**Kick-off: felling grapple with chain saw and tilt**

Contractors who clear roadsides and thin stands with a forestry crane need to take a tree down without anyone standing beside it. We want a head for the crane's tip that grips the standing tree, saws it off and lays it down. Plan for 100 a year.

**The work**
- Tree mass up to 500 kg.
- Grip stems from 120 to 400 mm across, and saw through a 400 mm stem in one sweep. The sweep takes at most 1.5 s without wood.
- The arms open to at least 800 mm at their tips.
- Stump no higher than 100 mm on level ground.
- The head stands upright to grip and lets the stem down through 90° or more. It only has to raise itself empty.
- It turns at least 150° each way.

**The crane**
- The boom ends in an 80 × 120 mm hollow section.
- Seven hoses arrive there: two for turning, two for open and close, three for the saw (pressure, return, drain). There is no electric line and no spare function.
- Supply is 190 to 250 bar at 40 to 90 l/min.
- The head's top face takes our pattern of four M16 on a 140 mm circle. The driver must be able to change heads without spanners.

**Limits**
- Boom end, suspension and head together: 290 kg.
- Top face to sole: 750 mm.
- Chain speed: no more than 40 m/s at full flow.

**Safety and surroundings**
- With the levers released, the chain stops, the bar returns under cover and the tree stays gripped, even if a boom hose bursts.
- Chain-shot guarding to ISO 11837.
- Mud, snow, resin and branches are normal. Greasing and chain changes happen in the forest.

---

## What the tree and the crane ask for

A 500 kg tree weighs 4.9 kN. With the 258 kg of steel at the boom end, at most 7.4 kN hangs on the suspension. The hard part is control. The grip has two hoses and the saw three, yet the head must also tilt and swing its bar. Both extra motions have to take their oil and their timing from those lines.

## Four choices that fix the layout

| Question | Chosen | Rejected, and why |
|---|---|---|
| How does the head tilt without its own function? | Single-acting cylinder on the arms' open line, through a sequence valve | A solenoid diverter needs a wire, a separate function two more hoses; the crane has neither |
| What closes the arms? | One 60 mm cylinder between them, with two timing links | Two 42 mm cylinders give the same total force, but unlinked arms close unevenly and push the stem off centre |
| What brings the bar home? | An accumulator | Oil from the saw line is gone once the lever is released |
| How is the chain driven? | Sprocket on the motor shaft | A 1:1.5 step-up would run the chain at 46 m/s |

## Stacking the head above a low cut

The chain runs 84 mm above the sole, with the bar clamp, the floor and the skid below it. The saw deck's top is at 176 mm. A 72 mm high chain-oil tank joins it to the frame, which fills 248 to 502 mm. The tilt bracket ends at 670 mm.

The saw pivots beside the stem. A 400 mm stem resting on the top plate's horns has its centre 382 mm from the saw's axis, so its far side is at 582 mm. The chain reaches 612 + 31 + 7 = 650 mm, and the bar swings 95°.

## Arms that pass through each other

The inner arm's tines run between the outer arm's, with 16 mm between faces on each side. The arms can therefore overlap and close on thin stems. The frame's front edge is toothed, so the stem is squeezed between steel points and the arms.

At 190 bar the cylinder pushes 53.7 kN. Its lever about the inner pivot is 76 mm in the pose drawn, which gives 4.1 kNm. With the stem about 350 mm from the pivots, the arms press with roughly 11.7 kN and the teeth push back equally. At an assumed friction of 0.3 that holds 2 × 11.7 × 0.3 = 7 kN against the tree's 4.9 kN. At the shut end the lever falls to 43 mm and the torque to 2.3 kNm, but thin stems are light.

The cylinder's base eye sits on the outer arm's pivot pin and bends it. At 250 bar, half the force acts 95.5 mm from each frame plate: 35.3 kN × 95.5 mm / 12,200 mm³ = 277 MPa. That settles a 50 mm pin in 42CrMo4; at 40 mm it would be about 540 MPa.

## Tilt from the open line

Once the arms are open, pressure rises past 170 bar. The sequence valve then feeds the tilt cylinder and the frame comes up. A holding valve keeps it there while the arms close. With the frame's own 21 bar behind it, that valve opens at (250 − 21) / 2 ≈ 115 bar in the close line. Holding the lever closed lets frame and tree sink by weight.

The cylinder's lever is 50 mm at both ends of the 100° travel, so it gives at least 53.7 kN × 50 mm = 2.7 kNm. Frame, arms and saw, an estimated 150 kg no more than 0.4 m from the hinge, need under 0.6 kNm.

## Saw and bar feed

A 10 cm³ motor at 90 l/min turns at 9,000 rpm. Ten teeth, each moving the chain two pitches of 10.26 mm, give 31 m/s. After 80 bar of back-pressure and 5% losses it delivers 17 Nm at 190 bar and 26 Nm at 250 bar.

The feed cylinder's rod side takes 90 bar from the motor inlet, while the accumulator pushes on the piston side at 22 to 42 bar. The net pull is 5.7 kN parked and 3.2 kN fully out. On levers of 72 and 41 mm that is 410 and 130 Nm. On release the accumulator has about 200 Nm or more to park the bar.

Without wood the feed has little more than the back-pressure to work with. Before any oil flows it needs 22 bar × 1,257 / 942 = 29 bar parked and 42 bar × 1,257 / 942 = 56 bar fully out. At 50 bar the bar could stop short, so the feed valve is set to 80 bar, which costs the saw 12 Nm, 4.5 Nm more than 50 bar would. With an estimated 10 bar for lines, valves and seals, 41 bar is left across the 1.6 mm orifice at the start and 14 bar at the end. That passes about 7.0 and 4.1 l/min, on average 5.55 l/min, so the stroke's 122 ml takes 1.3 s.

## Hanging and changing the head

A forged link on two crossed 25 mm pins lets the head hang plumb. Under 7.4 kN the lower pin sees 3.7 kN × 25.5 mm / 1,530 mm³ = 62 MPa, which leaves room for jerks. A hook engages a fixed bar, and a 30 mm pin with a linch pin locks the coupler. All hoses to the head part at quick couplings.

## Pieces for 100 heads a year

At this volume, plate and bar need no dedicated moulds. Bores that must line up are finished after welding.

| Family | Material | Process and what it asks |
|---|---|---|
| Frame, bracket, saw box, tank | S355, mostly 3 to 20 mm | Laser, fold or roll, weld; bends need inside radii |
| Tines, lever plates, timing links | Wear steel 450 HB, 15 and 20 mm | Laser; preheat before welding the arms |
| Hubs, pivot bosses, cylinder eyes | S355 | Turned from tube, bored after welding |
| Rungs, tip plates | S355 bar | Sawn |
| Pivot pins | 42CrMo4 | Turned, induction-hardened, ground |
| Cylinders | S355 barrels, 42CrMo4 rods, C45 pistons, cast-iron glands | Honed barrels, chromed rods |
| Valve block, saw manifold | S355 | Milled and drilled; the valve cavities need reamed lands |

Bought: the 4 t vane rotator with its bearing, link, saw motor, bar, chain, bearings, accumulator, pump, cartridge valves, bushes, seals and fittings.

## Hoses past a moving hinge

The saw's three hoses run between the far cheek and a tilt lever, in front of the hinge, with slack looped behind the bracket. The grip's two enter the frame through a 72 × 34 mm window edged with rubber. The tilt lever arches over that window.

## Building and greasing it

1. Weld bracket, frame with saw box, and arms; finish the bores; paint; press in the bushes.
2. Build the cylinders and the saw's swinging carrier on the bench.
3. Fit accumulator, fence, feed cylinder, carrier, motor, bar and chain.
4. Slide the joined arms and grip cylinder in from the front, pick shims, drop in the pivot pins.
5. Join the bracket with two short tilt pins, connect the tilt rod, run the hoses.
6. Hang the head, fill the chain oil, set the pressures.

The inner arm's grease nipples sit in steel cups. For chain work a lock pin holds the frame upright, and a stop valve keeps the bar out. With the bar out, the saw's pressure coupling is parted before anyone touches the chain. The accumulator still pushes with about 220 Nm, so a second pin from the tool kit, 10 mm thick, is first pushed through the chain-shot guard into the swing hub. It locks the carrier and not the bar, which has to slide back to free the chain. About 60 mm from the saw's axis the pin takes 3.7 kN, which bends it with at most 3.7 kN × 14 mm / 98 mm³ = 529 MPa, so it is of 42CrMo4.

## Verdict against the brief

- **500 kg tree:** to be tested; the estimated grip is 7 kN against 4.9 kN.
- **Stems 120 to 400 mm:** met; the arms shut to a round of 95 mm, and the chain has 68 mm to spare on a 400 mm stem. About 480 mm is the limit for a full cut.
- **Sweep in 1.5 s:** met, by an estimate of 1.3 s with 80 bar of back-pressure.
- **Opening 800 mm:** met, 920 mm.
- **Stump 100 mm:** met, 84 mm to the chain's middle.
- **Tilt 90°, raised empty:** met, 100°.
- **Turning 150° each way:** not yet met. The rotator is endless, but the saw hoses allow only about half a turn each way. Turned further, they tear under pressure, so the rotator needs a stop just past 150° each way, as the half turn is only an estimate. The stop has to take the rotator's 1,100 Nm and clear the hoses, and the rotator's maker has to say where the housing can carry it.
- **Supply and seven hoses:** open until the buyer confirms that the crane's grapple and saw valves open their lines to tank in neutral. The head itself needs only those seven hoses and no wires.
- **Boom section:** met, the lugs are welded to a tube of 80 × 120 mm.
- **M16 pattern and change without spanners:** met, with four M16 on a 140 mm circle, and a coupler pin and hose couplings that part by hand.
- **290 kg:** met, by an estimate of 258 kg.
- **750 mm:** met, 670 mm.
- **40 m/s:** met, 31 m/s.
- **Release of the levers:** not yet met. With its line open to tank the chain runs down and the accumulator parks the bar, but how long each takes isn't shown and has to be measured. The check valve is on the head, so a burst boom hose does not open the grip. The short hose from valve to cylinder is unprotected. If it bursts, the tree drops, so the check valve must sit on the grip cylinder's own port. Its room in the frame as the cylinder swings, its pilot line and the run of both hoses have to be worked out.
- **ISO 11837:** to be tested on the 6 mm shield and 8 mm guard, which has a 10.5 mm pin hole above the chain.
- **Dirt and field service:** to be tested over a season.

I accept three more trade-offs. The driver can't tilt independently of the arms. Trapped oil, not a brake, holds grip and tilt. Bar feed torque drops to a third by the end of the sweep.

One more hazard stays open: a leaning tree pushes the tilt down at 250 bar. The 2 mm orifice lies between the cylinder and the valve that relieves it, so a falling tree can drive the cylinder's pressure higher still. That pressure and the speed of the fall have to be worked out for 500 kg before release, and orifice and relief sized to suit.

The model that follows has neither the rotator's stop nor the check valve on the grip cylinder's port yet; both are due before release. Of the 10 mm service pin it has only the holes.

design.py (build123d, millimetres) builds the pieces and their assembly, and ends with product, the parts list, where each made piece names the folder of its shop programs. Its other words: bodies: what moves as one, the first standing still; joins: how the copies of a body hold; joints: a tree, each at 0 in the pose drawn; stops: copies that meet at the end of a range; loops: pins that close a linkage; couples: gears, screws, belts and cables; cables: drawn only; order: each copy with the way it comes from, and how far; show: about six seconds of the product at work; stands: false if it is held, hung or bolted down; mounted: what a wall, door or bench holds; part_of: the larger machine; yearly: how many are made in a year; spec: the ratings, loads, sizes and flows of such a product; drives: what moves each axis; tools: tool points with their payload. Part 1 of 4:

FILE: design.py
"""Felling grapple with chain saw and tilt, hanging from a crane's boom tip by link, rotator and quick coupler."""
import math
from collections import namedtuple

from build123d import *


YEARLY = 100
UP = (Align.CENTER, Align.CENTER, Align.MIN)
DOWN = (Align.CENTER, Align.CENTER, Align.MAX)
CUT = Mode.SUBTRACT


def polar(radius, angle, centre=(0, 0)):
    return centre[0] + radius * math.cos(math.radians(angle)), centre[1] + radius * math.sin(math.radians(angle))


def heading(start, end):
    return math.degrees(math.atan2(end[1] - start[1], end[0] - start[0]))


# ---------------------------------------------------------------- fits and standard sizes
WELD_PLAY = 0.3  # a hub in its laser-cut hole
PIN_PLAY = 0.06  # comes off the pin
PRESS = 0.04  # oversize of a wrapped bush in its H7 seat
LEAD = 0.8  # lead-in of shafts and bores
G14, G38, G12 = 13.16, 16.66, 20.96  # ISO 228 ports G1/4, G3/8, G1/2
PITCH = {5: 0.8, 6: 1, 8: 1.25, 10: 1.5, 12: 1.75, 16: 2, 20: 2.5, G14: 1.337, G38: 1.337, G12: 1.814}
FINE = 1.5  # pitch of glands and cartridges
CLEAR = {6: 6.6, 8: 9, 10: 11, 12: 13.5, 16: 17.5}
HEXAGON = {6: (10, 4), 8: (13, 5.3), 10: (16, 6.4), 12: (18, 7.5), 16: (24, 10)}  # ISO 4017: across flats, height
LOCK_WASHER = {6: (10.8, 1.8), 8: (13.5, 2.5), 10: (16.6, 2.5), 16: (25.4, 3.4)}  # DIN 25201-4 wedge pairs: outside, height
CRADLE_SCREW, END_SCREW, FLAG_SCREW, COVER_SCREW, PAD_SCREW = (16, 35), (10, 25), (8, 18), (8, 16), (6, 12)  # these carry one: thread, length
SEAT = {20: 23, 25: 28, 30: 34, 35: 39, 40: 44, 50: 55}  # ISO 3547 wrapped bushes: bore, outside
FITTING = {6: (9, 8, 6), G14: (19, 18, 13), G38: (22, 22, 17), G12: (27, 27, 21)}  # across flats, ferrule, hose
STUD = {G14: 12, G38: 12, G12: 14}  # ISO 1179 stud ends
PORT_DEPTH = {d: math.ceil(length + 1.4 * PITCH[d]) for d, length in STUD.items()}  # of the full thread
FERRULE, SMALL_ELBOW, LARGE_ELBOW, LONG_ELBOW, OIL_NIPPLE = 45, 24, 36, 58, 11
FLAG_T, FLAG_REACH, LINK_FLAG_REACH, FLAG_SPIGOT, WELD_CHAMFER = 6, 36, 52, 18, 26

# ---------------------------------------------------------------- boom tip, link and rotator (y along the boom)
BOOM_TURN, BOOM_RISE = -28, 58
UPPER_PIN_Z, LOWER_PIN_Z, LINK_PIN_D = 1150, 1043, 25
BOOM_W, BOOM_H, BOOM_WALL, BOOM_R, BOOM_L, BOOM_START = 80, 120, 5, 10, 300, (28, 105)
TIP_T, PULLEY_LUG_X = 10, 18
UPPER_FLAG_ANGLE = 70  # its screw stands between two couplings
PANEL_Z, PANEL_T, PANEL_HOLES = 1278, 12, [(28, -4), (64, 14), (28, 40), (64, 58)]
STRIP_HOLES = [(24, y) for y in (24, 60, 96)]
COUPLING_L, COUPLING_TAIL, BULKHEAD_L, WHIP_L, CRIMP_L = 155, 30, 46, 86, 20
LUG_W, FORK_W = 73, 114
ROTOR_Z, ROTOR_H, ROTOR_SEAT, STATOR_Z = 780, 56, 42, 850
ROTOR_BOLTS = [(x, y) for x in (-68, 68) for y in (-54, 54)]
ROTOR_W, ROTOR_PORT, ROTOR_PLUG = 150, (8, 32), (56, 27)
STATOR_PORTS, STATOR_PORT_Y, STATOR_PORT_Z = (-48, -16, 16, 48), 78, 118

# ---------------------------------------------------------------- quick coupler
TOP_Z, COUPLER_T, COUPLER_L, COUPLER_W, COUPLER_TOP_T = 670, 12, 212, 176, 15
TOP_BOLTS = [polar(70, 45 + 90 * k) for k in range(4)]  # 4 x M16 on PCD 140
HOOK_BAR, HOOK_BAR_D, COUPLER_PIN, COUPLER_PIN_D = (-80, 65), 25, (76, 58), 30

# ---------------------------------------------------------------- tilt bracket (x and z from the tilt axis)
TILT_X, TILT_Z, TILT_RANGE, TILT_PIN_D = 158, 302, 100, 35
CHEEK_T, CHEEK_Y, TOP_T, SKIN_T, SKIN_R = 12, 112, 20, 8, 18
INSIDE_Y = CHEEK_Y - CHEEK_T
SLOPE, PAD_T = 40, 8
SHELL_T, SHELL_R, SHELL_TOP, SHELL_BOTTOM, SHELL_BACK, SHELL_FRONT, SHELL_KNEE = 10, 15, 200, -54, -76, -316, -156


def on_slope(x, lift=0):
    """A point over the frame's sloping shoulder, which the bracket's belly follows."""
    return x, SHELL_TOP - (x - SHELL_KNEE) * math.tan(math.radians(SLOPE)) + lift / math.cos(math.radians(SLOPE))


CROWN = TOP_Z - TILT_Z
BACK_PATH = [(92, 70), (92, 226), (-63, CROWN)]
BROW, CHIN = (-270, CROWN), on_slope(-235, PAD_T)
BELLY_PATH = [polar(26, heading(BROW, CHIN), BROW), CHIN, on_slope(-92, PAD_T)]
CHEEK = [BROW, (*CHIN, SKIN_R + SKIN_T), (*on_slope(-56, PAD_T), 10), (-42, -54, 30), (14, -62, 40), (56, -24, 40), (92, 52, 10),
         (*BACK_PATH[1], SKIN_R + SKIN_T), BACK_PATH[2]]
ANCHOR, ANCHOR_D, LOCK, LOCK_D = (-128, 320), 30, (69, 148), 20
LOCK_LUG_Y, LOCK_LUG_R, LOCK_LUG_ROOM = 85, 23, 3  # the frame's lug inside the near cheek
TILT_LEVER, TILT_LEVER_ANGLE, TILT_ROD_PIN_D = 78, -20, 30
TILT_ROD_PIN = polar(TILT_LEVER, TILT_LEVER_ANGLE)
ANCHOR_Y, LEVER_Y, LEVER_T, LEVER_R, EAR_T, EAR_R, EAR_EDGE = 32, 36, 15, 26, 12, 34, 188
EAR_Y = CHEEK_Y + 1
TILT_BOSS_SPAN, TILT_LEVER_SPAN, EAR_SPAN = 2 * CHEEK_Y, 2 * (LEVER_Y + LEVER_T), 2 * (EAR_Y + EAR_T)  # over each pair, which is reamed in one pass
TILT_FLAG_ANGLE = 158
STOP_W, STOP_L = 10, 46
GUARD_T, GUARD_R, GUARD_H = 5, 8, 46
LOCK_GUARD_PATH = [(92, 170), (38, 170), (38, 82), (92, 82)]

# ---------------------------------------------------------------- valve block and cover (x down the slope, y across it)
VALVE_AT, VALVE_TURN = (-57, 254), -43
VALVE_W, VALVE_L, VALVE_H = 96, 110, 78
CLOSE_X, OPEN_X, HOLD_X, INLET_Y, GAUGE_Y, LOW_GALLERY, HIGH_GALLERY = 29, -27, 8, 22, 30, 30, 60
VALVE_SCREWS, VALVE_SCREW_SEAT = [(-4, 6), (-10, 46), (36, 46)], 70
COVER_T, COVER_R, COVER_L = 3, 5, 114
COVER_PATH = [(95, 3), (53, 3), (53, 84), (-53, 84), (-53, 3), (-82, 3)]
COVER_SCREWS = [(-71, -36), (-71, 36), (80, 0)]
# Three-port cavity M22 x 1.5, with two reamed lands: diameter, from and to what depth. The pilot opens before the first, the side port between them
CARTRIDGE_D, CARTRIDGE_THREAD, CARTRIDGE_LANDS, PILOT_DEPTH, SIDE_DEPTH = 22, 11, [(19, 24, 43.5), (15, 44, 54)], 19, 38
MAKE_UP_LANDS = [(11, 31, 44)]  # two-port cavity G3/8
PILOT_Y, OUTLET_Y = PILOT_DEPTH - VALVE_L / 2, SIDE_DEPTH - VALVE_L / 2
LAND_CORD, LAND_RING_AT, LAND_GROOVE, LAND_L = 1.5, 5, (2.2, 2.4), 9  # each land's O-ring; its groove's width, and depth on the diameter
LAND_LEAD, LAND_LEAD_ANGLE, REAM_STOCK = 0.9, 30, 0.3  # on the diameter
PLUG_D, PLUG_L, TILT_ORIFICE, FEED_ORIFICE = 8, 7, 2, 1.6
ORIFICE_L, ORIFICE_HEAD, ORIFICE_SOCKET = 6, (10, 3), (3, 2)  # the head tightens on the flat floor of its port

# ---------------------------------------------------------------- frame and arms (x and y in plan)
MID_Z = TILT_Z + (SHELL_TOP + SHELL_BOTTOM) / 2
SHELL_HALF = (SHELL_TOP - SHELL_BOTTOM) / 2
SHELL_PATH = [(SHELL_FRONT, SHELL_BOTTOM), (-170, SHELL_BOTTOM), (SHELL_BACK, 27), on_slope(SHELL_BACK), (SHELL_KNEE, SHELL_TOP), (SHELL_FRONT, SHELL_TOP)]
SHELL_ENDS, SHELL_WAIST = {1: (247, 196, 196), -1: (252, 228, 204)}, 150  # near and far: the flanges' end, the lower and the upper shoulder
SHELL_TEETH = [(0, 136), (14, 84), (14, 60), (21, 50), (15, 40), (23, 30), (17, 20), (25, 10), (18, 0)]  # behind the front edge, and y
HOSE_WINDOW_Y, HOSE_WINDOW = -40, (72, 34)
HOSE_WINDOW_Z, LEVER_ARCH = (SHELL_PATH[2][1] + SHELL_PATH[3][1]) / 2, (80, 42)  # the tilt lever bridges the window
PAD_L, PAD_W, PAD_AT, PAD_SCREWS = 60, 196, 47, (-70, 70)
EYELET_T = 1  # the floor of the pad's steel eyelets
INNER_PIVOT, OUTER_PIVOT, PIVOT_D, ARM_PIN_D = (-118, -195), (-58, 188), 40, 30
OUTER_PIVOT_D, OUTER_PIVOT_PLAY, OUTER_HUB_D = 50, 0.1, 66  # the grip cylinder pushes on this pin's middle
INNER_LEVER, INNER_LEVER_ANGLE, OUTER_LEVER, OUTER_LEVER_ANGLE = 80, -15, 88, 192
GRIP_SHUT, GRIP_OPEN = -45, 67  # shut to a round of 95, just before the arms meet, so that a stem of 100 is gripped; 920 between the open tips
LEVER_PIN, TIMING_PIN = polar(INNER_LEVER, INNER_LEVER_ANGLE, INNER_PIVOT), polar(OUTER_LEVER, OUTER_LEVER_ANGLE, OUTER_PIVOT)
TINE_T, STRIP_T, TIMING_T, HUB_D, OUTER_ROOT_R = 15, 6, 20, 54, 43
COLLAR_H, INNER_H = 28, 53  # heights from the frame's middle
TIMING_H = INNER_H + TINE_T + 1
OUTER_H = TIMING_H + TIMING_T + 1
THRUST_T = 2  # a shim at each end of an arm, picked from 0.5 to 3.5 to suit the welded frame
HUB_H = SHELL_HALF - SHELL_T - THRUST_T - 0.25
NIPPLE_H, NIPPLE_TURN, CUP_D, CUP_FLOOR, SPOT = 10, -62, 18, 6, 2
RUNG, INNER_RUNG, OUTER_RUNG = 25, ((-146, -12), -12), ((-166, 0), 0)
TIP_PLATE_W, TIP_PLATE_T, INNER_TIP, OUTER_TIP = 60, 10, ((-301, 125), 110), ((-395, -218), 78)
TIMING_FLAG_ANGLE, TIMING_EYE_D, TIMING_NIPPLE_TURN = 118, 62, -140
KEEPER_ANGLE, KEEPER_SCREWS = -45, [(0, -11), (0, 11), (FLAG_REACH, 0)]

# ---------------------------------------------------------------- saw (x along the box's back, y toward the stem)
SAW_AT, SAW_TURN = (-161, -333), 60
BAR_PARK, BAR_SWING = 7.5, 95
SKID_H, SKID_T, SKID_R, FLOOR_T, DECK_Z, DECK_T, WALL_T, WALL_R = 48, 8, 78, 8, 168, 8, 6, 14
FLOOR_TOP, DECK_TOP = SKID_H + FLOOR_T, DECK_Z + DECK_T
END_ANGLE, BACK_Y = 196, -150


def at_end(along, out):
    """A point at the motor end of the box: along the end face, and out from the motor's axis."""
    return polar(along, END_ANGLE + 90, polar(out, END_ANGLE))


def in_saw(x, y):
    return polar(math.dist(SAW_AT, (x, y)), heading(SAW_AT, (x, y)) - SAW_TURN)


WALL_PATH = [(-30, BACK_Y), (450, BACK_Y), (671, 44), (657, 132)]
FRONT_ANGLE = heading((0, 0), WALL_PATH[3]) + math.degrees(math.acos(SKID_R / math.hypot(*WALL_PATH[3])))
SKID_PATH = [WALL_PATH[3], polar(SKID_R / math.cos(math.radians(END_ANGLE - FRONT_ANGLE) / 2), (END_ANGLE + FRONT_ANGLE) / 2), at_end(133, SKID_R)]
FLOOR_PATH, WALL_FOOT = [(BACK_Y, 67), (-118, SKID_H), (140, SKID_H)], 74
WINDOWS, WINDOW_Z, WINDOW = (50, 166), 122, (76, 48, 20)
SHIELD_R, SHIELD_T, SHIELD_Z, SHIELD_TOP, SHIELD_ARC, SKIRT_ARC = 62, 6, 120, 260, (20, 228), (96, 192)
BAND_T, BAND_H = 2, 14
SHOT_GUARD, SHOT_GUARD_T = (2, 91), 8
HOOD_T, HOOD_R, HOOD_TOP, HOOD_SIDE_OUT, HOOD_SCREWS = 4, 6, 299, 68.5, [(-14, 100), (104, 140)]
HOOD_PATH = [(-16, HOOD_TOP), (BACK_Y - HOOD_T, HOOD_TOP), (BACK_Y - HOOD_T, 86)]
TANK_T, TANK_R, TANK_FRONT, TANK_BACK, TANK_NEAR, TANK_FAR, BAFFLE_Y = 5, 8, -97, -22, -170, 222, 145
TANK_H = TILT_Z + SHELL_BOTTOM - DECK_TOP
TANK_PATH = [(-12, TANK_FAR), (TANK_FRONT, TANK_FAR), (TANK_FRONT, TANK_NEAR), (TANK_BACK, TANK_NEAR)]
TANK_BACK_PATH = [(TANK_BACK, TANK_NEAR + TANK_T), (TANK_BACK, BAFFLE_Y), (TANK_FRONT + TANK_T, BAFFLE_Y)]
FILLER, SUCTION = (10, 48), (70, 12)  # y, height
PUMP_AT, PUMP_TURN, PUMP_SCREWS, PUMP_COVER_SCREWS = (68, 170), 105, [(-24, 0), (24, 0)], [(-62, 0), (62, 0)]
PUMP_COVER_PATH = [(72, 3), (46, 3), (46, 30), (-46, 30), (-46, 3), (-72, 3)]
PUMP_H, PUMP_PORTS = 18, (-12, 0, 12)
CHAIN_Z, BAR_T, BAR_L, BAR_TAIL, NOSE_R, SPROCKET_R, SPROCKET_T, CHAIN_H, CHAIN_PITCH = 84, 6, 590, 53, 31, 31, 12, 7, 10.26  # 0.404 inch chain
NOSE_X = BAR_TAIL + BAR_L - NOSE_R
BAR_BELLY = 46
BAR_SCREWS, TENSION_PIN, OIL_HOLE, CLAMP_X, CLAMP_W = [(76, 0), (116, 0)], (104, 21), (92, -24), (46, 136), 70
BAR_BACK, BAR_OUT = 13, 7  # the bar slides back to take the chain off, and out as the chain wears
CLAMP_T, SHIM_T, ARM_T = 12, 4, 12
ARM_Z = CHAIN_Z + BAR_T / 2 + SHIM_T
ARM_TOP = ARM_Z + ARM_T
HUB_SCREWS, COUNTERSINK = [polar(58, 30 + 60 * k) for k in range(6)], 13.5
BEARING_BORE, BEARING_D, BEARING_W, BEARING_Z = 65, 90, 13, 118  # 61913-2RS
NECK_Z, MOTOR_NOSE, MOTOR_FLANGE_T, MOTOR_SHAFT, MOTOR_SCREWS = 111, 52, 12, 20, [(-49, 0), (49, 0)]
PORT_FACE_Y, MANIFOLD_X, MANIFOLD_D, MANIFOLD_Z, MANIFOLD_H, PRESSURE_H, RETURN_H = -72, (-32, 50), 55, 212, 75, 53, 18
MANIFOLD_SCREWS, MOTOR_DRAIN, MAKE_UP_X, FEED_VALVE_L = [(-6, 35.5), (24, 35.5)], (34, -48, 64), -19.5, 48
FEED_PORT = (12, -42)
REDUCER_AT, REDUCER, REDUCER_SCREWS, STOP_VALVE_L = (205, -124), (50, 38, 28), [(-8, 13), (8, -13)], 62
FEED_LEVER, FEED_LEVER_ANGLE, FEED_ANCHOR, FEED_Z, FEED_PIN_D, SLEEVE_L = 90, -105, (370, 72), 132, 20, 25
FEED_PIN = polar(FEED_LEVER, FEED_LEVER_ANGLE)
HEEL, HEEL_RAMP = (60, 84), 10  # from where to where the parked swing arm bears on the chain-shot guard
# A loose pin of 10 goes through the guard into the swing hub and keeps the bar out for chain work: its place along the guard, its height, the holes in guard and hub
SWING_LOCK, SWING_LOCK_H, SWING_LOCK_D = 14, ARM_TOP + 7.5, (10.5, 12)
ACCUMULATOR, STORE_TURN, STORE_THREAD, STORE_NECK, TEE_L, LUG_T = (462, -63, 112), 15, 33, 22, 28, 10  # M33 x 1.5 neck
FENCE_PATH, FENCE_X, FENCE_STEP = [(-72, 118), (-72, FLOOR_TOP), (-8, FLOOR_TOP)], (300, 560), (455, 100)  # across and along the parked bar
FENCE_SCREWS = [(330, -22), (530, -22)]

# ---------------------------------------------------------------- cylinders
Eye = namedtuple("Eye", "d width pin flat")
Ram = namedtuple("Ram", "bore rod thread shut out base eye overrun backup")
OVERRUN, BARREL_WALL, CAP_STUB, CAP_T, CAP_SPIGOT, PISTON_L, GLAND_IN, GLAND_OUT, PORT_H = 1, 5, 8, 8, 6, 36, 42, 6, 18
PISTON_NOSE, PISTON_SEAT, SET_SCREW_Z, ROD_RING = 12, 10, 7, (29, 3, 3.1)
SEAL_LEAD, SEAL_LEAD_L = 2.2, 3  # ISO 5597 lead-in of 20 degrees: on the diameter, long
BACKUP_L = 1.4  # a ring behind the gland's O-ring, in the cylinders for 250 bar
WELD_BEVEL = 4  # at 45 degrees on cap and rod; the cap's spigot backs a weld through the barrel's whole wall
GRIP = Ram(60, 30, 20, *(math.dist(OUTER_PIVOT, polar(INNER_LEVER, INNER_LEVER_ANGLE + a, INNER_PIVOT)) for a in (GRIP_OPEN, GRIP_SHUT)),
           Eye(OUTER_HUB_D, 2 * INNER_H - 1, OUTER_PIVOT_D, 32), Eye(62, 2 * COLLAR_H - 1, PIVOT_D, 28), 0, BACKUP_L)  # no overrun: its piston is the arms' stop
TILT = Ram(*GRIP[:3], *(math.dist(ANCHOR, polar(TILT_LEVER, TILT_LEVER_ANGLE + a)) for a in (TILT_RANGE, 0)),
           Eye(50, 2 * ANCHOR_Y - 1, ANCHOR_D, 22), Eye(50, 2 * LEVER_Y - 1, TILT_ROD_PIN_D, 22), OVERRUN, BACKUP_L)
FEED = Ram(40, 20, 12, *(math.dist(FEED_ANCHOR, polar(FEED_LEVER, FEED_LEVER_ANGLE + a)) for a in (BAR_SWING, 0)),
           Eye(36, SLEEVE_L - 1, FEED_PIN_D, 16), Eye(36, SLEEVE_L - 1, FEED_PIN_D, 16), OVERRUN, 0)
PISTON_SEAL, GUIDE_RING, WIPER, GLAND_RING = (17, 5, 8), (26.5, 6, 3), (43, 5, 6), (15, 4, 4.8)  # place, width, depth on the diameter
ROD_SEAL, ROD_SEAL_L = (30, 6.3, 8), 5.7  # ISO 5597 housing with a section of 4; the seal is folded to go in
SQUEEZE = 0.11  # a seal's share that its groove takes up
# All O-rings are of 90 Shore A


def barrel_length(ram):
    return CAP_SPIGOT + PISTON_L + math.ceil(ram.out) - math.floor(ram.shut) + ram.overrun + GLAND_IN


def barrel_start(ram):
    return ram.base.flat + CAP_STUB + CAP_T


def rod_length(ram):
    return math.floor(ram.shut) - ram.eye.flat - barrel_start(ram) - CAP_SPIGOT - PISTON_L


def gland_thread(ram):
    return ram.bore + 4


def gland_groove(ram):
    place, width, depth = GLAND_RING
    return place - ram.backup / 2, width + ram.backup, -depth


def ports(ram):
    return CAP_SPIGOT + 10, barrel_length(ram) - GLAND_IN + 6


# ---------------------------------------------------------------- turned pieces: (diameter, length) from z = 0 up, outside and inside; a cone has two diameters
def hub_steps(d, length, bore):
    return [(d, length)], [(bore, length)]


def pin_steps(d, length):
    return [(d - PIN_PLAY, length), (FLAG_SPIGOT, FLAG_T)], []


def cap_steps(ram):
    d = ram.bore + 2 * BARREL_WALL
    return [(ram.rod + 2, CAP_STUB), (d, CAP_T - WELD_BEVEL), ((d, d - 2 * WELD_BEVEL), WELD_BEVEL), (ram.bore - 0.2, CAP_SPIGOT)], []


def barrel_steps(ram):
    length = barrel_length(ram)
    return [(ram.bore + 2 * BARREL_WALL, length)], [(ram.bore, length - 18 - SEAL_LEAD_L), ((ram.bore, ram.bore + SEAL_LEAD), SEAL_LEAD_L),
                                                    (gland_thread(ram) + 0.4, 4), (gland_thread(ram), 14)]


def rod_steps(ram):
    seat = grooved(ram.thread + 1 - PIN_PLAY, PISTON_L - PISTON_SEAT + 1, PISTON_L, (*ROD_RING[:2], -ROD_RING[2]))
    d = ram.rod - PIN_PLAY
    return [(ram.thread, PISTON_L - PISTON_SEAT - 3), (ram.thread - 3.2, 4), *seat, ((d - SEAL_LEAD, d), SEAL_LEAD_L),
            (d, rod_length(ram) - SEAL_LEAD_L - WELD_BEVEL), ((d, d - 2 * WELD_BEVEL), WELD_BEVEL)], []


def grooved(d, start, end, *grooves):
    steps = []
    for place, width, depth in grooves:
        steps += [(d, place - start), (round(d) + depth, width)]
        start = place + width
    return steps + [(d, end - start)] * (end > start)


def piston_steps(ram):
    return ([(ram.bore - 14, PISTON_NOSE), *grooved(ram.bore - 0.3, PISTON_NOSE, PISTON_L, *[(z, w, -t) for z, w, t in (PISTON_SEAL, GUIDE_RING)])],
            [(ram.thread, PISTON_L - PISTON_SEAT), (ram.thread + 1, PISTON_SEAT)])


def gland_steps(ram):
    return ([(ram.bore - 12, 12), *grooved(ram.bore - 0.1, 12, 28, gland_groove(ram)), (gland_thread(ram), 10), (gland_thread(ram) - 2.5, 4),
             (ram.bore + 2 * BARREL_WALL, GLAND_OUT)], grooved(ram.rod, 0, GLAND_IN + GLAND_OUT, ROD_SEAL, WIPER))


TILT_BOSS = hub_steps(60, CHEEK_Y - LEVER_Y - LEVER_T - 1, SEAT[TILT_PIN_D])
ANCHOR_BOSS_D, ANCHOR_BEVEL = 2 * (CROWN - TOP_T - ANCHOR[1]), 10  # it bears on the top plate; the bevel takes its weld and clears the plate's
ANCHOR_BOSS = ([(ANCHOR_BOSS_D, INSIDE_Y - ANCHOR_Y - ANCHOR_BEVEL), ((ANCHOR_BOSS_D, ANCHOR_BOSS_D - 2 * ANCHOR_BEVEL), ANCHOR_BEVEL)],
               [(ANCHOR_D, INSIDE_Y - ANCHOR_Y)])
INNER_HUB = hub_steps(HUB_D, HUB_H - COLLAR_H, SEAT[PIVOT_D])
OUTER_HUB = hub_steps(OUTER_HUB_D, HUB_H - INNER_H, SEAT[OUTER_PIVOT_D])
LEVER_BOSS = hub_steps(HUB_D, INNER_H + TINE_T - COLLAR_H, SEAT[PIVOT_D])
LEVER_BOSS_SPAN = 2 * (INNER_H + TINE_T)  # over the pair, which is bored in one pass
PIVOT_SLEEVE = hub_steps(50, 2 * COLLAR_H - 1, PIVOT_D + 0.5)
FEED_SLEEVE = hub_steps(FEED_PIN_D - PIN_PLAY, SLEEVE_L, 12.5)
ARM_POST = hub_steps(30, FEED_Z - SLEEVE_L / 2 - ARM_TOP, 12)
DECK_POST = hub_steps(36, DECK_Z - FEED_Z - SLEEVE_L / 2, 12)
FILLER_NECK = hub_steps(32, 16, G12)
NIPPLE_CUP = [(CUP_D, 15)], [(6, CUP_FLOOR), (14, 15 - CUP_FLOOR)]
PORT_BOSS = [(9.8, 4), (22, PORT_H)], [(6, 5.6), (G14, PORT_H - 1.6)]
LINK_PIN = pin_steps(LINK_PIN_D, FORK_W)
NUT_END, NUT_RELIEF = 30, 6
ROTATOR_PIN = [(20, NUT_END - NUT_RELIEF), (16.4, NUT_RELIEF), (LINK_PIN_D - PIN_PLAY, FORK_W + 0.5), LINK_PIN[0][1]], []  # its nut seats on the shoulder, and leaves the fork free
TILT_PIN = pin_steps(TILT_PIN_D, EAR_Y + EAR_T - LEVER_Y)
ANCHOR_PIN = pin_steps(ANCHOR_D, 2 * CHEEK_Y)
ROD_PIN_END = [(TILT_ROD_PIN_D - PIN_PLAY, 4), (28.6, 1.6)]  # DIN 471 groove
ROD_PIN = [*ROD_PIN_END, (TILT_ROD_PIN_D - PIN_PLAY, 2 * (LEVER_Y + LEVER_T) + 1), *ROD_PIN_END[::-1]], []
INNER_PIN = pin_steps(PIVOT_D, 2 * SHELL_HALF)
LEVER_PIN_STEPS = pin_steps(PIVOT_D, 2 * (TIMING_H + TIMING_T))
TIMING_PIN_STEPS = pin_steps(ARM_PIN_D, OUTER_H + TINE_T - INNER_H)
OUTER_PIN = [(OUTER_PIVOT_D - OUTER_PIVOT_PLAY, 2 * SHELL_HALF), (58, 4)], []
COUPLER_PIN_STEPS = [(COUPLER_PIN_D - 0.3, COUPLER_W + 2 * COUPLER_T + 16), (45, 8)], []
LOCK_PIN = [(LOCK_D - 0.1, 2 * CHEEK_Y + 16), (26, 8)], []
LINCH_D, LINCH_AT, LINCH_OUT = 6, 11, 60
LOCK_FREE, LOCK_OUT = 48, LOCK_PIN[0][0][1]  # how far the lock pin is drawn to leave the lug, and the bracket
SAW_NECK = ([*grooved(BEARING_BORE + 0.02, 0, BEARING_Z + 2 * BEARING_W - NECK_Z, (BEARING_Z - NECK_Z - 2.65, 2.65, -3)), (71, 12), (120, 12)],
            [(MOTOR_NOSE, DECK_Z - NECK_Z)])
SWING_HUB = [(132, 15), (106, 34)], [(84, BEARING_Z - ARM_TOP), (BEARING_D - 0.02, 2 * BEARING_W), (93.5, 3.15), (BEARING_D - 0.02, 4.85)]  # seats m6 and M7
CATCHER = [(76, 4), (36, 10)], [(CLEAR[8], 14)]
TENSION_PIN_STEPS = [(12, CLAMP_T - 0.5), (7.8, 5.5)], []

# ---------------------------------------------------------------- drillings: mouth, way in, drill, depth, thread, its depth and pitch, where a reamed land starts
Bore = namedtuple("Bore", "at way d depth thread engaged pitch land", defaults=(0, 0, 0, 0))


def tapped(at, way, thread, engaged, depth, pitch=None):
    pitch = pitch or PITCH[thread]
    return Bore(at, way, round(thread - pitch + 0.01, 1), depth, thread, engaged, pitch)


def port(at, way, thread):
    return tapped(at, way, thread, PORT_DEPTH[thread], PORT_DEPTH[thread] + 3)


def plugged(at, way, depth):
    """A cross drilling, shut at its mouth."""
    return tapped(at, way, PLUG_D, PLUG_L + 1.5, depth, 1)


def cavity(mouth_bore, lands):
    return [mouth_bore, *[Bore(mouth_bore.at, mouth_bore.way, d, end, land=start) for d, start, end in lands]]


def grease_way(d, thread, depth, top=None):
    """A nipple's thread in the end of a pin, and the way from it to the bush."""
    z, way = (0, 1) if top is None else (top, -1)
    return [tapped((0, 0, z), (0, 0, way), thread, 8, depth + 4, 1), Bore((d / 2, 0, z + way * depth), (-1, 0, 0), 4, d / 2)]


def hub_nipple(radius, z, bore):
    return [tapped((radius, 0, z), (-1, 0, 0), 6, radius - bore / 2 + 3, radius - bore / 2 + 6)]


END_THREAD = [tapped((0, 0, 0), (0, 0, 1), 10, 20, 26)]
KEEPER_THREADS = [tapped((x, y, 0), (0, 0, 1), 8, 14, 18) for x, y in KEEPER_SCREWS[:2]]
TILT_PIN_BORES = grease_way(TILT_PIN_D, 6, 42, TILT_PIN[0][0][1] + FLAG_T)
ANCHOR_PIN_BORES = grease_way(ANCHOR_D, 10, 96)
LINK_PIN_BORES = grease_way(LINK_PIN_D, 6, 56)  # from its plain end: couplings hang before the flag
ROTATOR_PIN_BORES = grease_way(LINK_PIN_D, 6, 48, sum(length for _, length in ROTATOR_PIN[0]))
TIMING_PIN_BORES = grease_way(ARM_PIN_D, 6, FLAG_T + TIMING_H + TIMING_T / 2 - INNER_H, TIMING_PIN_STEPS[0][0][1] + FLAG_T)
TIMING_LINK_BORES = [tapped((*polar(TIMING_EYE_D / 2, TIMING_NIPPLE_TURN), TIMING_T / 2), (*polar(-1, TIMING_NIPPLE_TURN), 0), 6, 8, 16)]
LINCH_BORE = [Bore((COUPLER_PIN_D / 2, 0, LINCH_AT), (-1, 0, 0), LINCH_D + 0.2, COUPLER_PIN_D + 2)]
HEAD_BLOCK, HEAD_BLOCK_BORES = (64, 40, 45), [port((x, 20, 24), (0, -1, 0), G14) for x in (-16, 16)]  # blind and plugged
TENSION_BORE = [tapped((6, 0, CLAMP_T / 2 - 0.5), (-1, 0, 0), 6, 15, 18)]
CLAMP_BORE = [Bore((CLAMP_X[1], TENSION_PIN[1], CLAMP_T / 2), (-1, 0, 0), CLEAR[6], 24)]
NECK_BORES = [tapped((x, y, DECK_Z - NECK_Z), (0, 0, -1), 10, 15, 18) for x, y in MOTOR_SCREWS]
GUARD_WAY = END_ANGLE - BAR_PARK - BAR_SWING  # from the saw's axis to the guard, seen from the swung-out bar
SWING_HUB_BORES = [
    *[tapped((x, y, 0), (0, 0, 1), 6, 17, 19) for x, y in HUB_SCREWS],
    Bore((*polar(SWING_LOCK, GUARD_WAY + 90, polar(SWING_HUB[0][0][0] / 2, GUARD_WAY)), SWING_LOCK_H - ARM_TOP), (*polar(-1, GUARD_WAY), 0), SWING_LOCK_D[1], 18)]
INLET_PORTS = [port((x, INLET_Y, 0), (0, 0, 1), G38) for x in (CLOSE_X, OPEN_X)]  # close and open lines from the rotator
GRIP_PORTS = [port((x, OUTLET_Y, 0), (0, 0, 1), G14) for x in (CLOSE_X, OPEN_X)]
TILT_PORT, GAUGE_PORT, SPARE_PORT = [port((x, VALVE_L / 2, z), (0, -1, 0), G14) for x, z in ((HOLD_X, HIGH_GALLERY), (HOLD_X, LOW_GALLERY), (OPEN_X, LOW_GALLERY))]
CARTRIDGE_MOUTHS = [tapped((x, -VALVE_L / 2, z), (0, 1, 0), CARTRIDGE_D, CARTRIDGE_THREAD + 2.5, CARTRIDGE_LANDS[0][1], FINE)
                    for x, z in ((CLOSE_X, LOW_GALLERY), (OPEN_X, HIGH_GALLERY), (HOLD_X, HIGH_GALLERY))]  # pilot check, sequence and holding valve
CROSS_WAYS = [
    plugged((-VALVE_W / 2, PILOT_Y, LOW_GALLERY), (1, 0, 0), VALVE_W / 2 + CLOSE_X - 8),  # open line to the check's pilot
    plugged((-VALVE_W / 2, OUTLET_Y, HIGH_GALLERY), (1, 0, 0), VALVE_W / 2 + HOLD_X - 7),  # side ports of sequence and holding valve
    plugged((CLOSE_X, -VALVE_L / 2, HIGH_GALLERY), (0, 1, 0), VALVE_L / 2 + INLET_Y),  # close line to the holding valve's pilot, along and across
    plugged((VALVE_W / 2, PILOT_Y, HIGH_GALLERY), (-1, 0, 0), VALVE_W / 2 - HOLD_X - 8),
    plugged((HOLD_X, GAUGE_Y, VALVE_H), (0, 0, -1), VALVE_H - LOW_GALLERY + 4)]  # tilt pressure to the test point
VALVE_BORES = [
    *INLET_PORTS, *GRIP_PORTS, TILT_PORT, GAUGE_PORT, SPARE_PORT, *CROSS_WAYS,
    *[bore for start in CARTRIDGE_MOUTHS for bore in cavity(start, CARTRIDGE_LANDS)],
    *[Bore(inlet.at, inlet.way, 9, HIGH_GALLERY + 2) for inlet in INLET_PORTS],
    *[Bore(outlet.at, outlet.way, 8, LOW_GALLERY) for outlet in GRIP_PORTS],
    *[Bore(start.at, start.way, d, VALVE_L / 2 + y + 5) for start, d, y in zip(CARTRIDGE_MOUTHS, (10, 10, 8), (INLET_Y, INLET_Y, GAUGE_Y))],  # nose ports
    Bore(SPARE_PORT.at, SPARE_PORT.way, 10, VALVE_L / 2 - PILOT_Y + 4),  # open gallery
    Bore(GAUGE_PORT.at, GAUGE_PORT.way, 4, VALVE_L / 2 - GAUGE_Y),
    Bore(TILT_PORT.at, TILT_PORT.way, TILT_ORIFICE, VALVE_L / 2 - GAUGE_Y - 4),  # the frame rises in 1 s, and sinks in about 2 once it is let go
    *[Bore((x, y, VALVE_H), (0, 0, -1), d, depth) for x, y in VALVE_SCREWS for d, depth in ((CLEAR[8], VALVE_H + 1), (14, VALVE_H - VALVE_SCREW_SEAT))]]
GALLERY_Y = -22.5
SAW_LINES = [port((MANIFOLD_X[1], GALLERY_Y, z), (-1, 0, 0), G12) for z in (PRESSURE_H, RETURN_H)]
MAKE_UP_MOUTH = tapped((MAKE_UP_X, GALLERY_Y, MANIFOLD_H), (0, 0, -1), G38, PORT_DEPTH[G38], MAKE_UP_LANDS[0][1])  # across the blind ends of both galleries
FEED_WAY = plugged((FEED_PORT[0], -MANIFOLD_D, PRESSURE_H), (0, 1, 0), MANIFOLD_D + GALLERY_Y)
ORIFICE_Z = PORT_DEPTH[G14] + 3
MANIFOLD_BORES = [
    *SAW_LINES, *[Bore(line.at, line.way, 13, MANIFOLD_X[1] - MAKE_UP_X) for line in SAW_LINES],
    *[Bore((0, 0, z), (0, -1, 0), 14, 30) for z in (PRESSURE_H, RETURN_H)],
    *[Bore((0, 0, z), (0, -1, 0), 20, 1.5) for z in (PRESSURE_H, RETURN_H)],  # O-ring seats
    *cavity(MAKE_UP_MOUTH, MAKE_UP_LANDS), Bore(MAKE_UP_MOUTH.at, MAKE_UP_MOUTH.way, 9, MANIFOLD_H - RETURN_H + 3),
    tapped((0, GALLERY_Y, 0), (0, 0, 1), 6, 8, 14),  # drives the oil pump
    FEED_WAY, port((*FEED_PORT, 0), (0, 0, 1), G14), tapped((*FEED_PORT, 0), (0, 0, 1), 6, ORIFICE_Z + 8, PRESSURE_H),  # to the feed, through its orifice
    *[Bore((x, 0, z), (0, -1, 0), CLEAR[8], MANIFOLD_D + 1) for x, z in MANIFOLD_SCREWS]]


def barrel_bores(ram):
    return [Bore((ram.bore / 2 + BARREL_WALL, 0, z), (-1, 0, 0), 10, BARREL_WALL + 3) for z in ports(ram)]


def piston_bores(ram):
    """For the set screw that locks it on the rod."""
    return hub_nipple(ram.bore / 2 - 7, SET_SCREW_Z, ram.thread)


def gland_bores(ram):
    """For a pin spanner."""
    return [Bore((0, side * ram.bore / 2 - side, GLAND_IN + GLAND_OUT), (0, 0, -1), 5, 5) for side in (-1, 1)]


def eye_bores(eye):
    return [] if eye in (TILT.base, FEED.eye) else hub_nipple(eye.d / 2, eye.width / 2, SEAT[eye.pin])


# ---------------------------------------------------------------- features
def outline(corners, mode=Mode.ADD):
    """A polygon; a third number rounds that corner."""
    with BuildSketch() as shape:
        Polygon(*[corner[:2] for corner in corners], align=None)
        for x, y, radius in [corner for corner in corners if len(corner) == 3]:
            fillet(shape.vertices().sort_by_distance((x, y, 0))[0], radius)
    add(shape.sketch, mode=mode)


def discs(centres, d, mode=CUT):
    with Locations(*centres):
        Circle(d / 2, mode=mode)


def lobe(first, first_r, second, second_r):
    """Two circles and the web between their tangents."""
    spread = math.degrees(math.acos((first_r - second_r) / math.dist(first, second)))
    way = heading(first, second)
    with BuildSketch() as shape:
        with BuildLine():
            a = ThreePointArc(*[polar(first_r, way + turn, first) for turn in (spread, 180, -spread)])
            b = ThreePointArc(*[polar(second_r, way + turn, second) for turn in (-spread, 0, spread)])
            Line(a @ 1, b @ 0)
            Line(b @ 1, a @ 0)
        make_face()
    add(shape.sketch)


def crescent(outer, inner):
    with BuildSketch() as shape:
        with BuildLine():
            ThreePointArc(*outer)
            ThreePointArc(*inner)
            Line(outer[0], inner[0])
            Line(outer[2], inner[2])
        make_face()
    add(shape.sketch)


def fold_section(path, t, r):
    """The section of a folded plate: the metal lies left of the path, r is the inside radius."""
    ways = [heading(a, b) for a, b in zip(path, path[1:])]
    face, back = [path[0]], [polar(t, ways[0] + 90, path[0])]
    for corner, before, after in zip(path[1:], ways, ways[1:]):
        turn = (after - before + 180) % 360 - 180
        face.append((*corner, r + t * (turn > 0)))
        back.append((*polar(t / math.cos(math.radians(turn / 2)), before + 90 + turn / 2, corner), r + t * (turn < 0)))
    outline([*face, path[-1], polar(t, ways[-1] + 90, path[-1]), *back[::-1]])


def leg(path, k):
    """The face of a folded plate's leg: x along the path, y along the bends, z away from the metal."""
    way = heading(path[k], path[k + 1])
    return Plane((*path[k], 0), x_dir=(*polar(1, way), 0), z_dir=(*polar(1, way - 90), 0))


def cone(d):
    return d if isinstance(d, tuple) else (d, d)


def contour(steps, lead):
    """(radius, z) along a stepped shaft (lead > 0) or bore (lead < 0); an end that is no cone is chamfered."""
    points, z = [], 0
    for d, length in steps:
        points += [(cone(d)[0] / 2, z), (cone(d)[1] / 2, z + length)]
        z += length
    (first, _), (last, _) = points[0], points[-1]
    start = [(first - lead, 0), (first, abs(lead))] if first == points[1][0] else points[:1]
    end = [(last, z - abs(lead)), (last - lead, z)] if last == points[-2][0] else points[-1:]
    return list(dict.fromkeys([*start, *points[1:-1], *end]))


def lead_of(steps):
    outside, inside = steps
    return 0.4 if inside and min(cone(outside[k][0])[k] - inside[k][0] for k in (0, -1)) < 8 else LEAD


def revolved(steps):
    outside = contour(steps[0], lead_of(steps))
    inside = contour(steps[1], -lead_of(steps)) if steps[1] else [(0, 0), (0, outside[-1][1])]
    with BuildSketch(Plane.XZ) as section:
        Polygon(*outside, *inside[::-1], align=None)
    revolve(section.sketch, Axis.Z)


def drilled(bores):
    for bore in bores:
        with Locations(Plane(bore.at, z_dir=bore.way)):
            Cylinder(bore.d / 2, bore.depth, align=UP, mode=CUT)
            if bore.thread:
                Cylinder(bore.thread / 2, bore.engaged, align=UP, mode=CUT)
            if bore.land:
                Cylinder((bore.d - REAM_STOCK) / 2, bore.depth + 0.5, align=UP, mode=CUT)
                with Locations((0, 0, bore.land)):
                    Cone((bore.d + LAND_LEAD) / 2, bore.d / 2, LAND_LEAD / 2 / math.tan(math.radians(LAND_LEAD_ANGLE)), align=UP, mode=CUT)


def turned(steps, bores=()):
    with BuildPart() as piece:
        revolved(steps)
        drilled(bores)
    return piece.part


def stack(steps, start=0, plane=Plane.XY):
    """Round (d, length) and hexagonal (-across flats, length) sections, one on the other."""
    for d, length in steps:
        with BuildSketch(plane.offset(start)) as section:
            Circle(d / 2) if d > 0 else RegularPolygon(-d / 2, 6, major_radius=False)
        extrude(section.sketch, length)
        start += length


def stacked(steps, start=0, bore=0):
    with BuildPart() as piece:
        stack(steps, start)
        if bore:
            Hole(bore / 2)
    return piece.part


def on_stud(thread, *steps):
    stack([(thread, STUD[thread]), *steps], -STUD[thread])


def screw_in(thread, *steps):
    with BuildPart() as piece:
        on_stud(thread, *steps)
    return piece.part


def block(length, width, height, bores=()):
    with BuildPart() as piece:
        Box(length, width, height, align=UP)
        drilled(bores)
    return piece.part


# ---------------------------------------------------------------- boom tip, link, rotator
def make_boom_tube():
    with BuildPart() as piece:
        with BuildSketch():
            RectangleRounded(BOOM_W, BOOM_H, BOOM_R)
            RectangleRounded(BOOM_W - 2 * BOOM_WALL, BOOM_H - 2 * BOOM_WALL, BOOM_R - BOOM_WALL, mode=CUT)
        extrude(amount=BOOM_L)
    return piece.part


def make_boom_lug():
    with BuildPart() as piece:
        with BuildSketch():
            lobe((0, 0), 38, polar(110, BOOM_RISE, BOOM_START), 44)
            discs([(0, 0)], LINK_PIN_D)
            discs([polar(LINK_FLAG_REACH, UPPER_FLAG_ANGLE)], 8)
        extrude(amount=TIP_T)
    return piece.part


def make_pulley_lug():
    """On the boom's front face, for a winch pulley; x along the boom."""
    with BuildPart() as piece:
        with BuildSketch():
            outline([(36, 0), (160, 0), (158, 52, 6), (36, 98, 24)])
            discs([(62, 60)], 20)
        extrude(amount=TIP_T)
    return piece.part


def make_coupling_panel():
    with BuildPart() as piece:
        with BuildSketch():
            outline([(0, -28), (88, -28, 30), (88, 84, 20), (0, 84)])
            discs(PANEL_HOLES, G12)
        extrude(amount=PANEL_T)
    return piece.part


def make_coupling_strip():
    with BuildPart() as piece:
        with BuildSketch():
            outline([(0, 2), (46, 2, 20), (46, 118, 20), (0, 118)])
            discs(STRIP_HOLES, G12)
        extrude(amount=PANEL_T)
    return piece.part


def make_link():
    """Forged fork; the origin is on its lower pin."""
    rise = UPPER_PIN_Z - LOWER_PIN_Z
    with BuildPart() as piece:
        with BuildSketch(Plane.YZ):
            outline([(-FORK_W / 2, -32), (FORK_W / 2, -32), (FORK_W / 2, 72, 30), (32, rise, 20), (32, rise + 32, 24), (-32, rise + 32, 24), (-32, rise, 20), (-FORK_W / 2, 72, 30)])
        extrude(amount=32, both=True)
        with BuildSketch(Plane.XZ):
            lobe((0, 0), 32, (0, 2 * rise), 32)
        extrude(amount=FORK_W, both=True, mode=Mode.INTERSECT)
        with BuildSketch(Plane.YZ):
            discs([(0, rise)], 56, Mode.ADD)
        extrude(amount=BOOM_W / 2 - 0.5, both=True)
        with BuildSketch(Plane.YZ):
            RectangleRounded(LUG_W + 1, 96, 10)
            discs([(0, rise)], SEAT[LINK_PIN_D], Mode.ADD)
        extrude(amount=BOOM_W, both=True, mode=CUT)
        drilled([Bore((0, -FORK_W / 2, 0), (0, 1, 0), LINK_PIN_D, FORK_W), Bore((0, -FORK_W / 2, LINK_FLAG_REACH), (0, 1, 0), 8, 16)])
    return piece.part


def make_rotator_housing():
    pin = LOWER_PIN_Z - STATOR_Z
    with BuildPart() as piece:
        revolved(([(160, 8), (180, 32), (168, 36), (184, 22)], []))
        with BuildSketch(Plane.XY.offset(40)):
            with PolarLocations(80, 10):
                Circle(9)
        extrude(amount=36)
        with BuildSketch(Plane.XY.offset(78)):  # hose guard
            outline([(-88, 0), (88, 0), (88, 200, 70), (-88, 200, 70)])
            outline([(-72, 93), (72, 93), (72, 184, 54), (-72, 184, 54)], CUT)
        extrude(amount=18)
        with BuildSketch(Plane.XZ):
            Polygon((-56, 98), (56, 98), polar(34, 13, (0, pin)), polar(34, 167, (0, pin)), align=None)
            discs([(0, pin)], 68, Mode.ADD)
            discs([(0, pin)], SEAT[LINK_PIN_D])
        extrude(amount=LUG_W / 2, both=True)
        with BuildSketch(Plane.XZ.offset(-STATOR_PORT_Y)):
            outline([(-64, 96), (64, 96), (64, 134, 12), (-64, 134, 12)])
        extrude(amount=STATOR_PORT_Y - 30)
        drilled([Bore((0, 0, 0), (0, 0, 1), 110, 70), *[Bore((x, STATOR_PORT_Y, STATOR_PORT_Z), (0, -1, 0), G38, 14) for x in STATOR_PORTS]])
    return piece.part


def make_rotator_shaft():
    with BuildPart() as piece:
        with BuildSketch():
            RectangleRounded(178, ROTOR_W, 18)
            discs(ROTOR_BOLTS, CLEAR[16])
        extrude(amount=ROTOR_H)
        chamfer(piece.faces().sort_by(Axis.Z)[-1].outer_wire().edges(), 3)
        with Locations(*[(1.15 * x, 1.15 * y, ROTOR_SEAT) for x, y in ROTOR_BOLTS]):
            Cylinder(32, ROTOR_H, align=UP, mode=CUT)
        stack([(109.9, STATOR_Z + 70 - ROTOR_Z - ROTOR_H)], ROTOR_H)
        plug = Plane((ROTOR_PLUG[0], -ROTOR_W / 2, ROTOR_PLUG[1]), z_dir=(0, -1, 0))  # socket plug of a spare port
        stack([(26, 4)], 0, plug)
        with BuildSketch(plug):
            RegularPolygon(6, 6, major_radius=False)
        extrude(amount=4, both=True, mode=CUT)
        drilled([Bore((ROTOR_PORT[0], side * ROTOR_W / 2, ROTOR_PORT[1]), (0, -side, 0), G38, 14) for side in (-1, 1)])
    return piece.part


# ---------------------------------------------------------------- quick coupler
def make_coupler_plate():
    with BuildPart() as piece:
        with BuildSketch():
            RectangleRounded(COUPLER_L - 8, COUPLER_W + 2 * COUPLER_T, 8)
            discs(ROTOR_BOLTS, CLEAR[16])
        extrude(amount=COUPLER_TOP_T)
    return piece.part


def make_coupler_hook():
    top = ROTOR_Z - COUPLER_TOP_T - TOP_Z
    with BuildPart() as piece:
        with BuildSketch():
            outline([(-100, top), (-100, 36, 6), (-56, 36, 10), (-44, 54, 10), (36, 54, 10), (50, 30, 14), (102, 30, 22), (102, top)])
            discs([COUPLER_PIN], COUPLER_PIN_D)
            with Locations((HOOK_BAR[0] - 19.5, HOOK_BAR[1])):
                SlotCenterToCenter(40, HOOK_BAR_D + 0.6, mode=CUT)
        extrude(amount=COUPLER_T)
    return piece.part


def make_cradle_base():
    with BuildPart() as piece:
        with BuildSketch():
            Rectangle(COUPLER_L, COUPLER_W)
            discs(TOP_BOLTS, CLEAR[16])
        extrude(amount=COUPLER_T)
    return piece.part


def make_cradle_side():
    half = COUPLER_L / 2
    with BuildPart() as piece:
        with BuildSketch():
            outline([(-half, 0), (half, 0), (half, 92, 24), (-half, 92, 16)])
            discs([HOOK_BAR], HOOK_BAR_D + WELD_PLAY)
            discs([COUPLER_PIN], COUPLER_PIN_D)
            with Locations((-2, 45)):
                SlotOverall(92, 18, mode=CUT)
        extrude(amount=COUPLER_T)
    return piece.part


def make_hook_bar():
    return stacked([(HOOK_BAR_D, COUPLER_W + 2 * COUPLER_T + 12)])


def make_coupler_pin():
    return turned(COUPLER_PIN_STEPS, LINCH_BORE)


# ---------------------------------------------------------------- tilt bracket
def cheek_outline():
    outline(CHEEK)
    discs([(0, 0)], TILT_BOSS[0][0][0] + WELD_PLAY)
    discs([ANCHOR], ANCHOR_D)
    discs([LOCK], LOCK_D + 1)


def make_near_cheek():
    with BuildPart() as piece:
        with BuildSketch():
            cheek_outline()
            with Locations(Location(VALVE_AT, VALVE_TURN)):
                discs(VALVE_SCREWS + COVER_SCREWS, 8)
                with Locations(*[(x, (INLET_Y + OUTLET_Y) / 2) for x in (CLOSE_X, OPEN_X)]):
                    SlotCenterToCenter(INLET_Y - OUTLET_Y, 28, rotation=90, mode=CUT)  # for the block's fittings
        extrude(amount=CHEEK_T)
    return piece.part


def make_far_cheek():
    with BuildPart() as piece:
        with BuildSketch():
            cheek_outline()
            discs([polar(LINK_FLAG_REACH, 180, ANCHOR)], 8)
        extrude(amount=CHEEK_T)
    return piece.part


def make_top_plate():
    """Its horns and teeth steady the stem."""
    half = [(89, INSIDE_Y), (-168, INSIDE_Y, 2), (-168, 88, 2), (-144, 56), (-147, 44), (-136, 34), (-141, 22), (-132, 12)]
    with BuildPart() as piece:
        with BuildSketch():
            outline([*half, (-139, 0), *[(x, -y, *r) for x, y, *r in half[::-1]]])
            discs(TOP_BOLTS, 16)
        extrude(amount=TOP_T)
    return piece.part


def lock_lug_notch(face, along, length):
    with BuildSketch(face) as notch:
        with Locations((along, INSIDE_Y)):
            RectangleRounded(length, 2 * (INSIDE_Y - LOCK_LUG_Y + LOCK_LUG_ROOM), 4)
    extrude(notch.sketch, -SKIN_T, mode=CUT)


def make_bracket_back():
    with BuildPart() as piece:
        with BuildSketch():
            fold_section(BACK_PATH, SKIN_T, SKIN_R)
        extrude(amount=INSIDE_Y, both=True)
        with BuildSketch(leg(BACK_PATH, 1)):
            with Locations((124, 0)):
                RectangleRounded(116, 176, 20)  # the hoses enter here
        extrude(amount=-SKIN_T, mode=CUT)
        lock_lug_notch(leg(BACK_PATH, 0), LOCK[1] - BACK_PATH[0][1], 2 * LOCK_LUG_R + 2 * LOCK_LUG_ROOM)
    return piece.part


def make_bracket_belly():
    with BuildPart() as piece:
        with BuildSketch():
            fold_section(BELLY_PATH, SKIN_T, SKIN_R)
        extrude(amount=INSIDE_Y, both=True)
        lock_lug_notch(leg(BELLY_PATH, 1), math.dist(*BELLY_PATH[1:]), 24)
    return piece.part


def make_lock_guard():
    with BuildPart() as piece:
        with BuildSketch():
            fold_section(LOCK_GUARD_PATH, GUARD_T, GUARD_R)
        extrude(amount=GUARD_H)
    return piece.part

def make_tilt_stop():
    return block(STOP_L, STOP_W, EAR_T)


def make_tilt_boss():
    return turned(TILT_BOSS)


def make_anchor_boss():
    return turned(ANCHOR_BOSS)


def make_valve_block():
    return block(VALVE_W, VALVE_L, VALVE_H, VALVE_BORES)


def hat(path, length, screws, d, bores=()):
    with BuildPart() as piece:
        with BuildSketch():
            fold_section(path, COVER_T, COVER_R)
        extrude(amount=length / 2, both=True)
        drilled([Bore((x, 0, -y), (0, 1, 0), CLEAR[d], COVER_T) for x, y in screws] + list(bores))
    return piece.part


def make_valve_cover():
    return hat(COVER_PATH, COVER_L, COVER_SCREWS, 8)


# ---------------------------------------------------------------- pins
def flag(radius, reach, tail):
    with BuildPart() as piece:
        with BuildSketch():
            lobe((0, 0), radius, (reach, 0), tail)
            discs([(reach, 0)], CLEAR[8])
        extrude(amount=FLAG_T)
        with Locations((0, 0, FLAG_T)):
            CounterSinkHole((FLAG_SPIGOT + WELD_PLAY) / 2, WELD_CHAMFER / 2, counter_sink_angle=90)
    return piece.part


def make_pin_flag():
    return flag(25, FLAG_REACH, 12)


def make_long_flag():
    return flag(27, LINK_FLAG_REACH, 20)


def make_head_block():
    return block(*HEAD_BLOCK, HEAD_BLOCK_BORES)


def make_end_washer():
    return stacked([(52, FLAG_T)], bore=CLEAR[10])


def make_pivot_keeper():  # keeps the outer pivot pin in, and from turning
    with BuildPart() as piece:
        with BuildSketch():
            lobe((0, 0), 28, (FLAG_REACH, 0), 12)
            discs(KEEPER_SCREWS, CLEAR[8])
        extrude(amount=FLAG_T)
    return piece.part


def make_link_pin():
    return turned(LINK_PIN, LINK_PIN_BORES)


def make_rotator_pin():
    return turned(ROTATOR_PIN, ROTATOR_PIN_BORES)


def make_tilt_pin():
    return turned(TILT_PIN, TILT_PIN_BORES)


def make_anchor_pin():
    return turned(ANCHOR_PIN, ANCHOR_PIN_BORES)


def make_rod_pin():
    return turned(ROD_PIN)


def make_inner_pivot_pin():
    return turned(INNER_PIN)


def make_outer_pivot_pin():
    return turned(OUTER_PIN, KEEPER_THREADS)


def make_lever_pin():
    return turned(LEVER_PIN_STEPS, END_THREAD)


def make_timing_pin():
    return turned(TIMING_PIN_STEPS, TIMING_PIN_BORES)


def make_lock_pin():
    return turned(LOCK_PIN, LINCH_BORE)


# ---------------------------------------------------------------- frame
def make_frame_shell():
    """One plate, folded round the grip cylinder; its z is the product's -y."""
    land, half = 15, SHELL_ENDS[-1][0] + 1
    notch = [(SHELL_FRONT + x, y) for x, y in [(-1, SHELL_TEETH[0][1]), *SHELL_TEETH]]
    with BuildPart() as piece:
        with BuildSketch():
            fold_section(SHELL_PATH, SHELL_T, SHELL_R)
        extrude(amount=half, both=True)
        for k in range(5):
            length = math.dist(SHELL_PATH[k], SHELL_PATH[k + 1])
            with BuildSketch(leg(SHELL_PATH, k)):
                for side, (end, *shoulders) in SHELL_ENDS.items():
                    shoulder, corner = shoulders[k > 2], 72 if side > 0 else 36
                    edge = [[(0, end - 24), (22, end), (length - corner, end), (length - land, shoulder), (length, shoulder)],
                            [(0, shoulder), (land, shoulder), (60 if k == 1 else length - land, SHELL_WAIST), (length, SHELL_WAIST)],
                            [(0, SHELL_WAIST), (length, SHELL_WAIST)]][min(k, 4 - k)]
                    outline([(length - s if k > 2 else s, side * w) for s, w in [*edge, (length, half + 1), (0, half + 1)]])
            extrude(amount=-SHELL_T - 6, mode=CUT)
        with BuildSketch(Plane.XZ):
            outline([*notch, *[(x, -y) for x, y in notch[-2::-1]]])
            for (x, y), d in ((INNER_PIVOT, PIVOT_D), (OUTER_PIVOT, OUTER_PIVOT_D)):
                discs([(x - TILT_X, -y)], d, Mode.ADD)
        extrude(amount=SHELL_TOP, both=True, mode=CUT)
        with BuildSketch(leg(SHELL_PATH, 2)):
            with Locations((math.dist(*SHELL_PATH[2:4]) / 2, -HOSE_WINDOW_Y)):
                SlotOverall(*HOSE_WINDOW, rotation=90)
        with BuildSketch(leg(SHELL_PATH, 3)):
            discs([(math.dist(*SHELL_PATH[3:5]) - PAD_AT, y) for y in PAD_SCREWS], 6, Mode.ADD)
        with BuildSketch(leg(SHELL_PATH, 0)):
            x, y = polar(FLAG_REACH, KEEPER_ANGLE, OUTER_PIVOT)
            discs([(x - TILT_X - SHELL_FRONT, -y)], 8, Mode.ADD)
        with BuildSketch(leg(SHELL_PATH, 4)):
            discs([(SHELL_KNEE + TILT_X - INNER_PIVOT[0] - FLAG_REACH, -INNER_PIVOT[1])], 8, Mode.ADD)
        extrude(amount=-SHELL_T, mode=CUT)
    return piece.part


def less_shell():
    outline([SHELL_PATH[0], *[(*corner, SHELL_R + SHELL_T) for corner in SHELL_PATH[1:-1]], SHELL_PATH[-1]], CUT)


def make_frame_ear():
    heel = polar(EAR_R, EAR_EDGE + 90)
    with BuildPart() as piece:
        with BuildSketch():
            outline([heel, polar(EAR_R, 40), (-58, 118), (-90, 118), (-140, 0), polar(138, EAR_EDGE, heel)])
            Circle(EAR_R)
            less_shell()
            discs([(0, 0)], TILT_PIN_D)
            discs([polar(FLAG_REACH, TILT_FLAG_ANGLE)], 8)
        extrude(amount=EAR_T)
    return piece.part
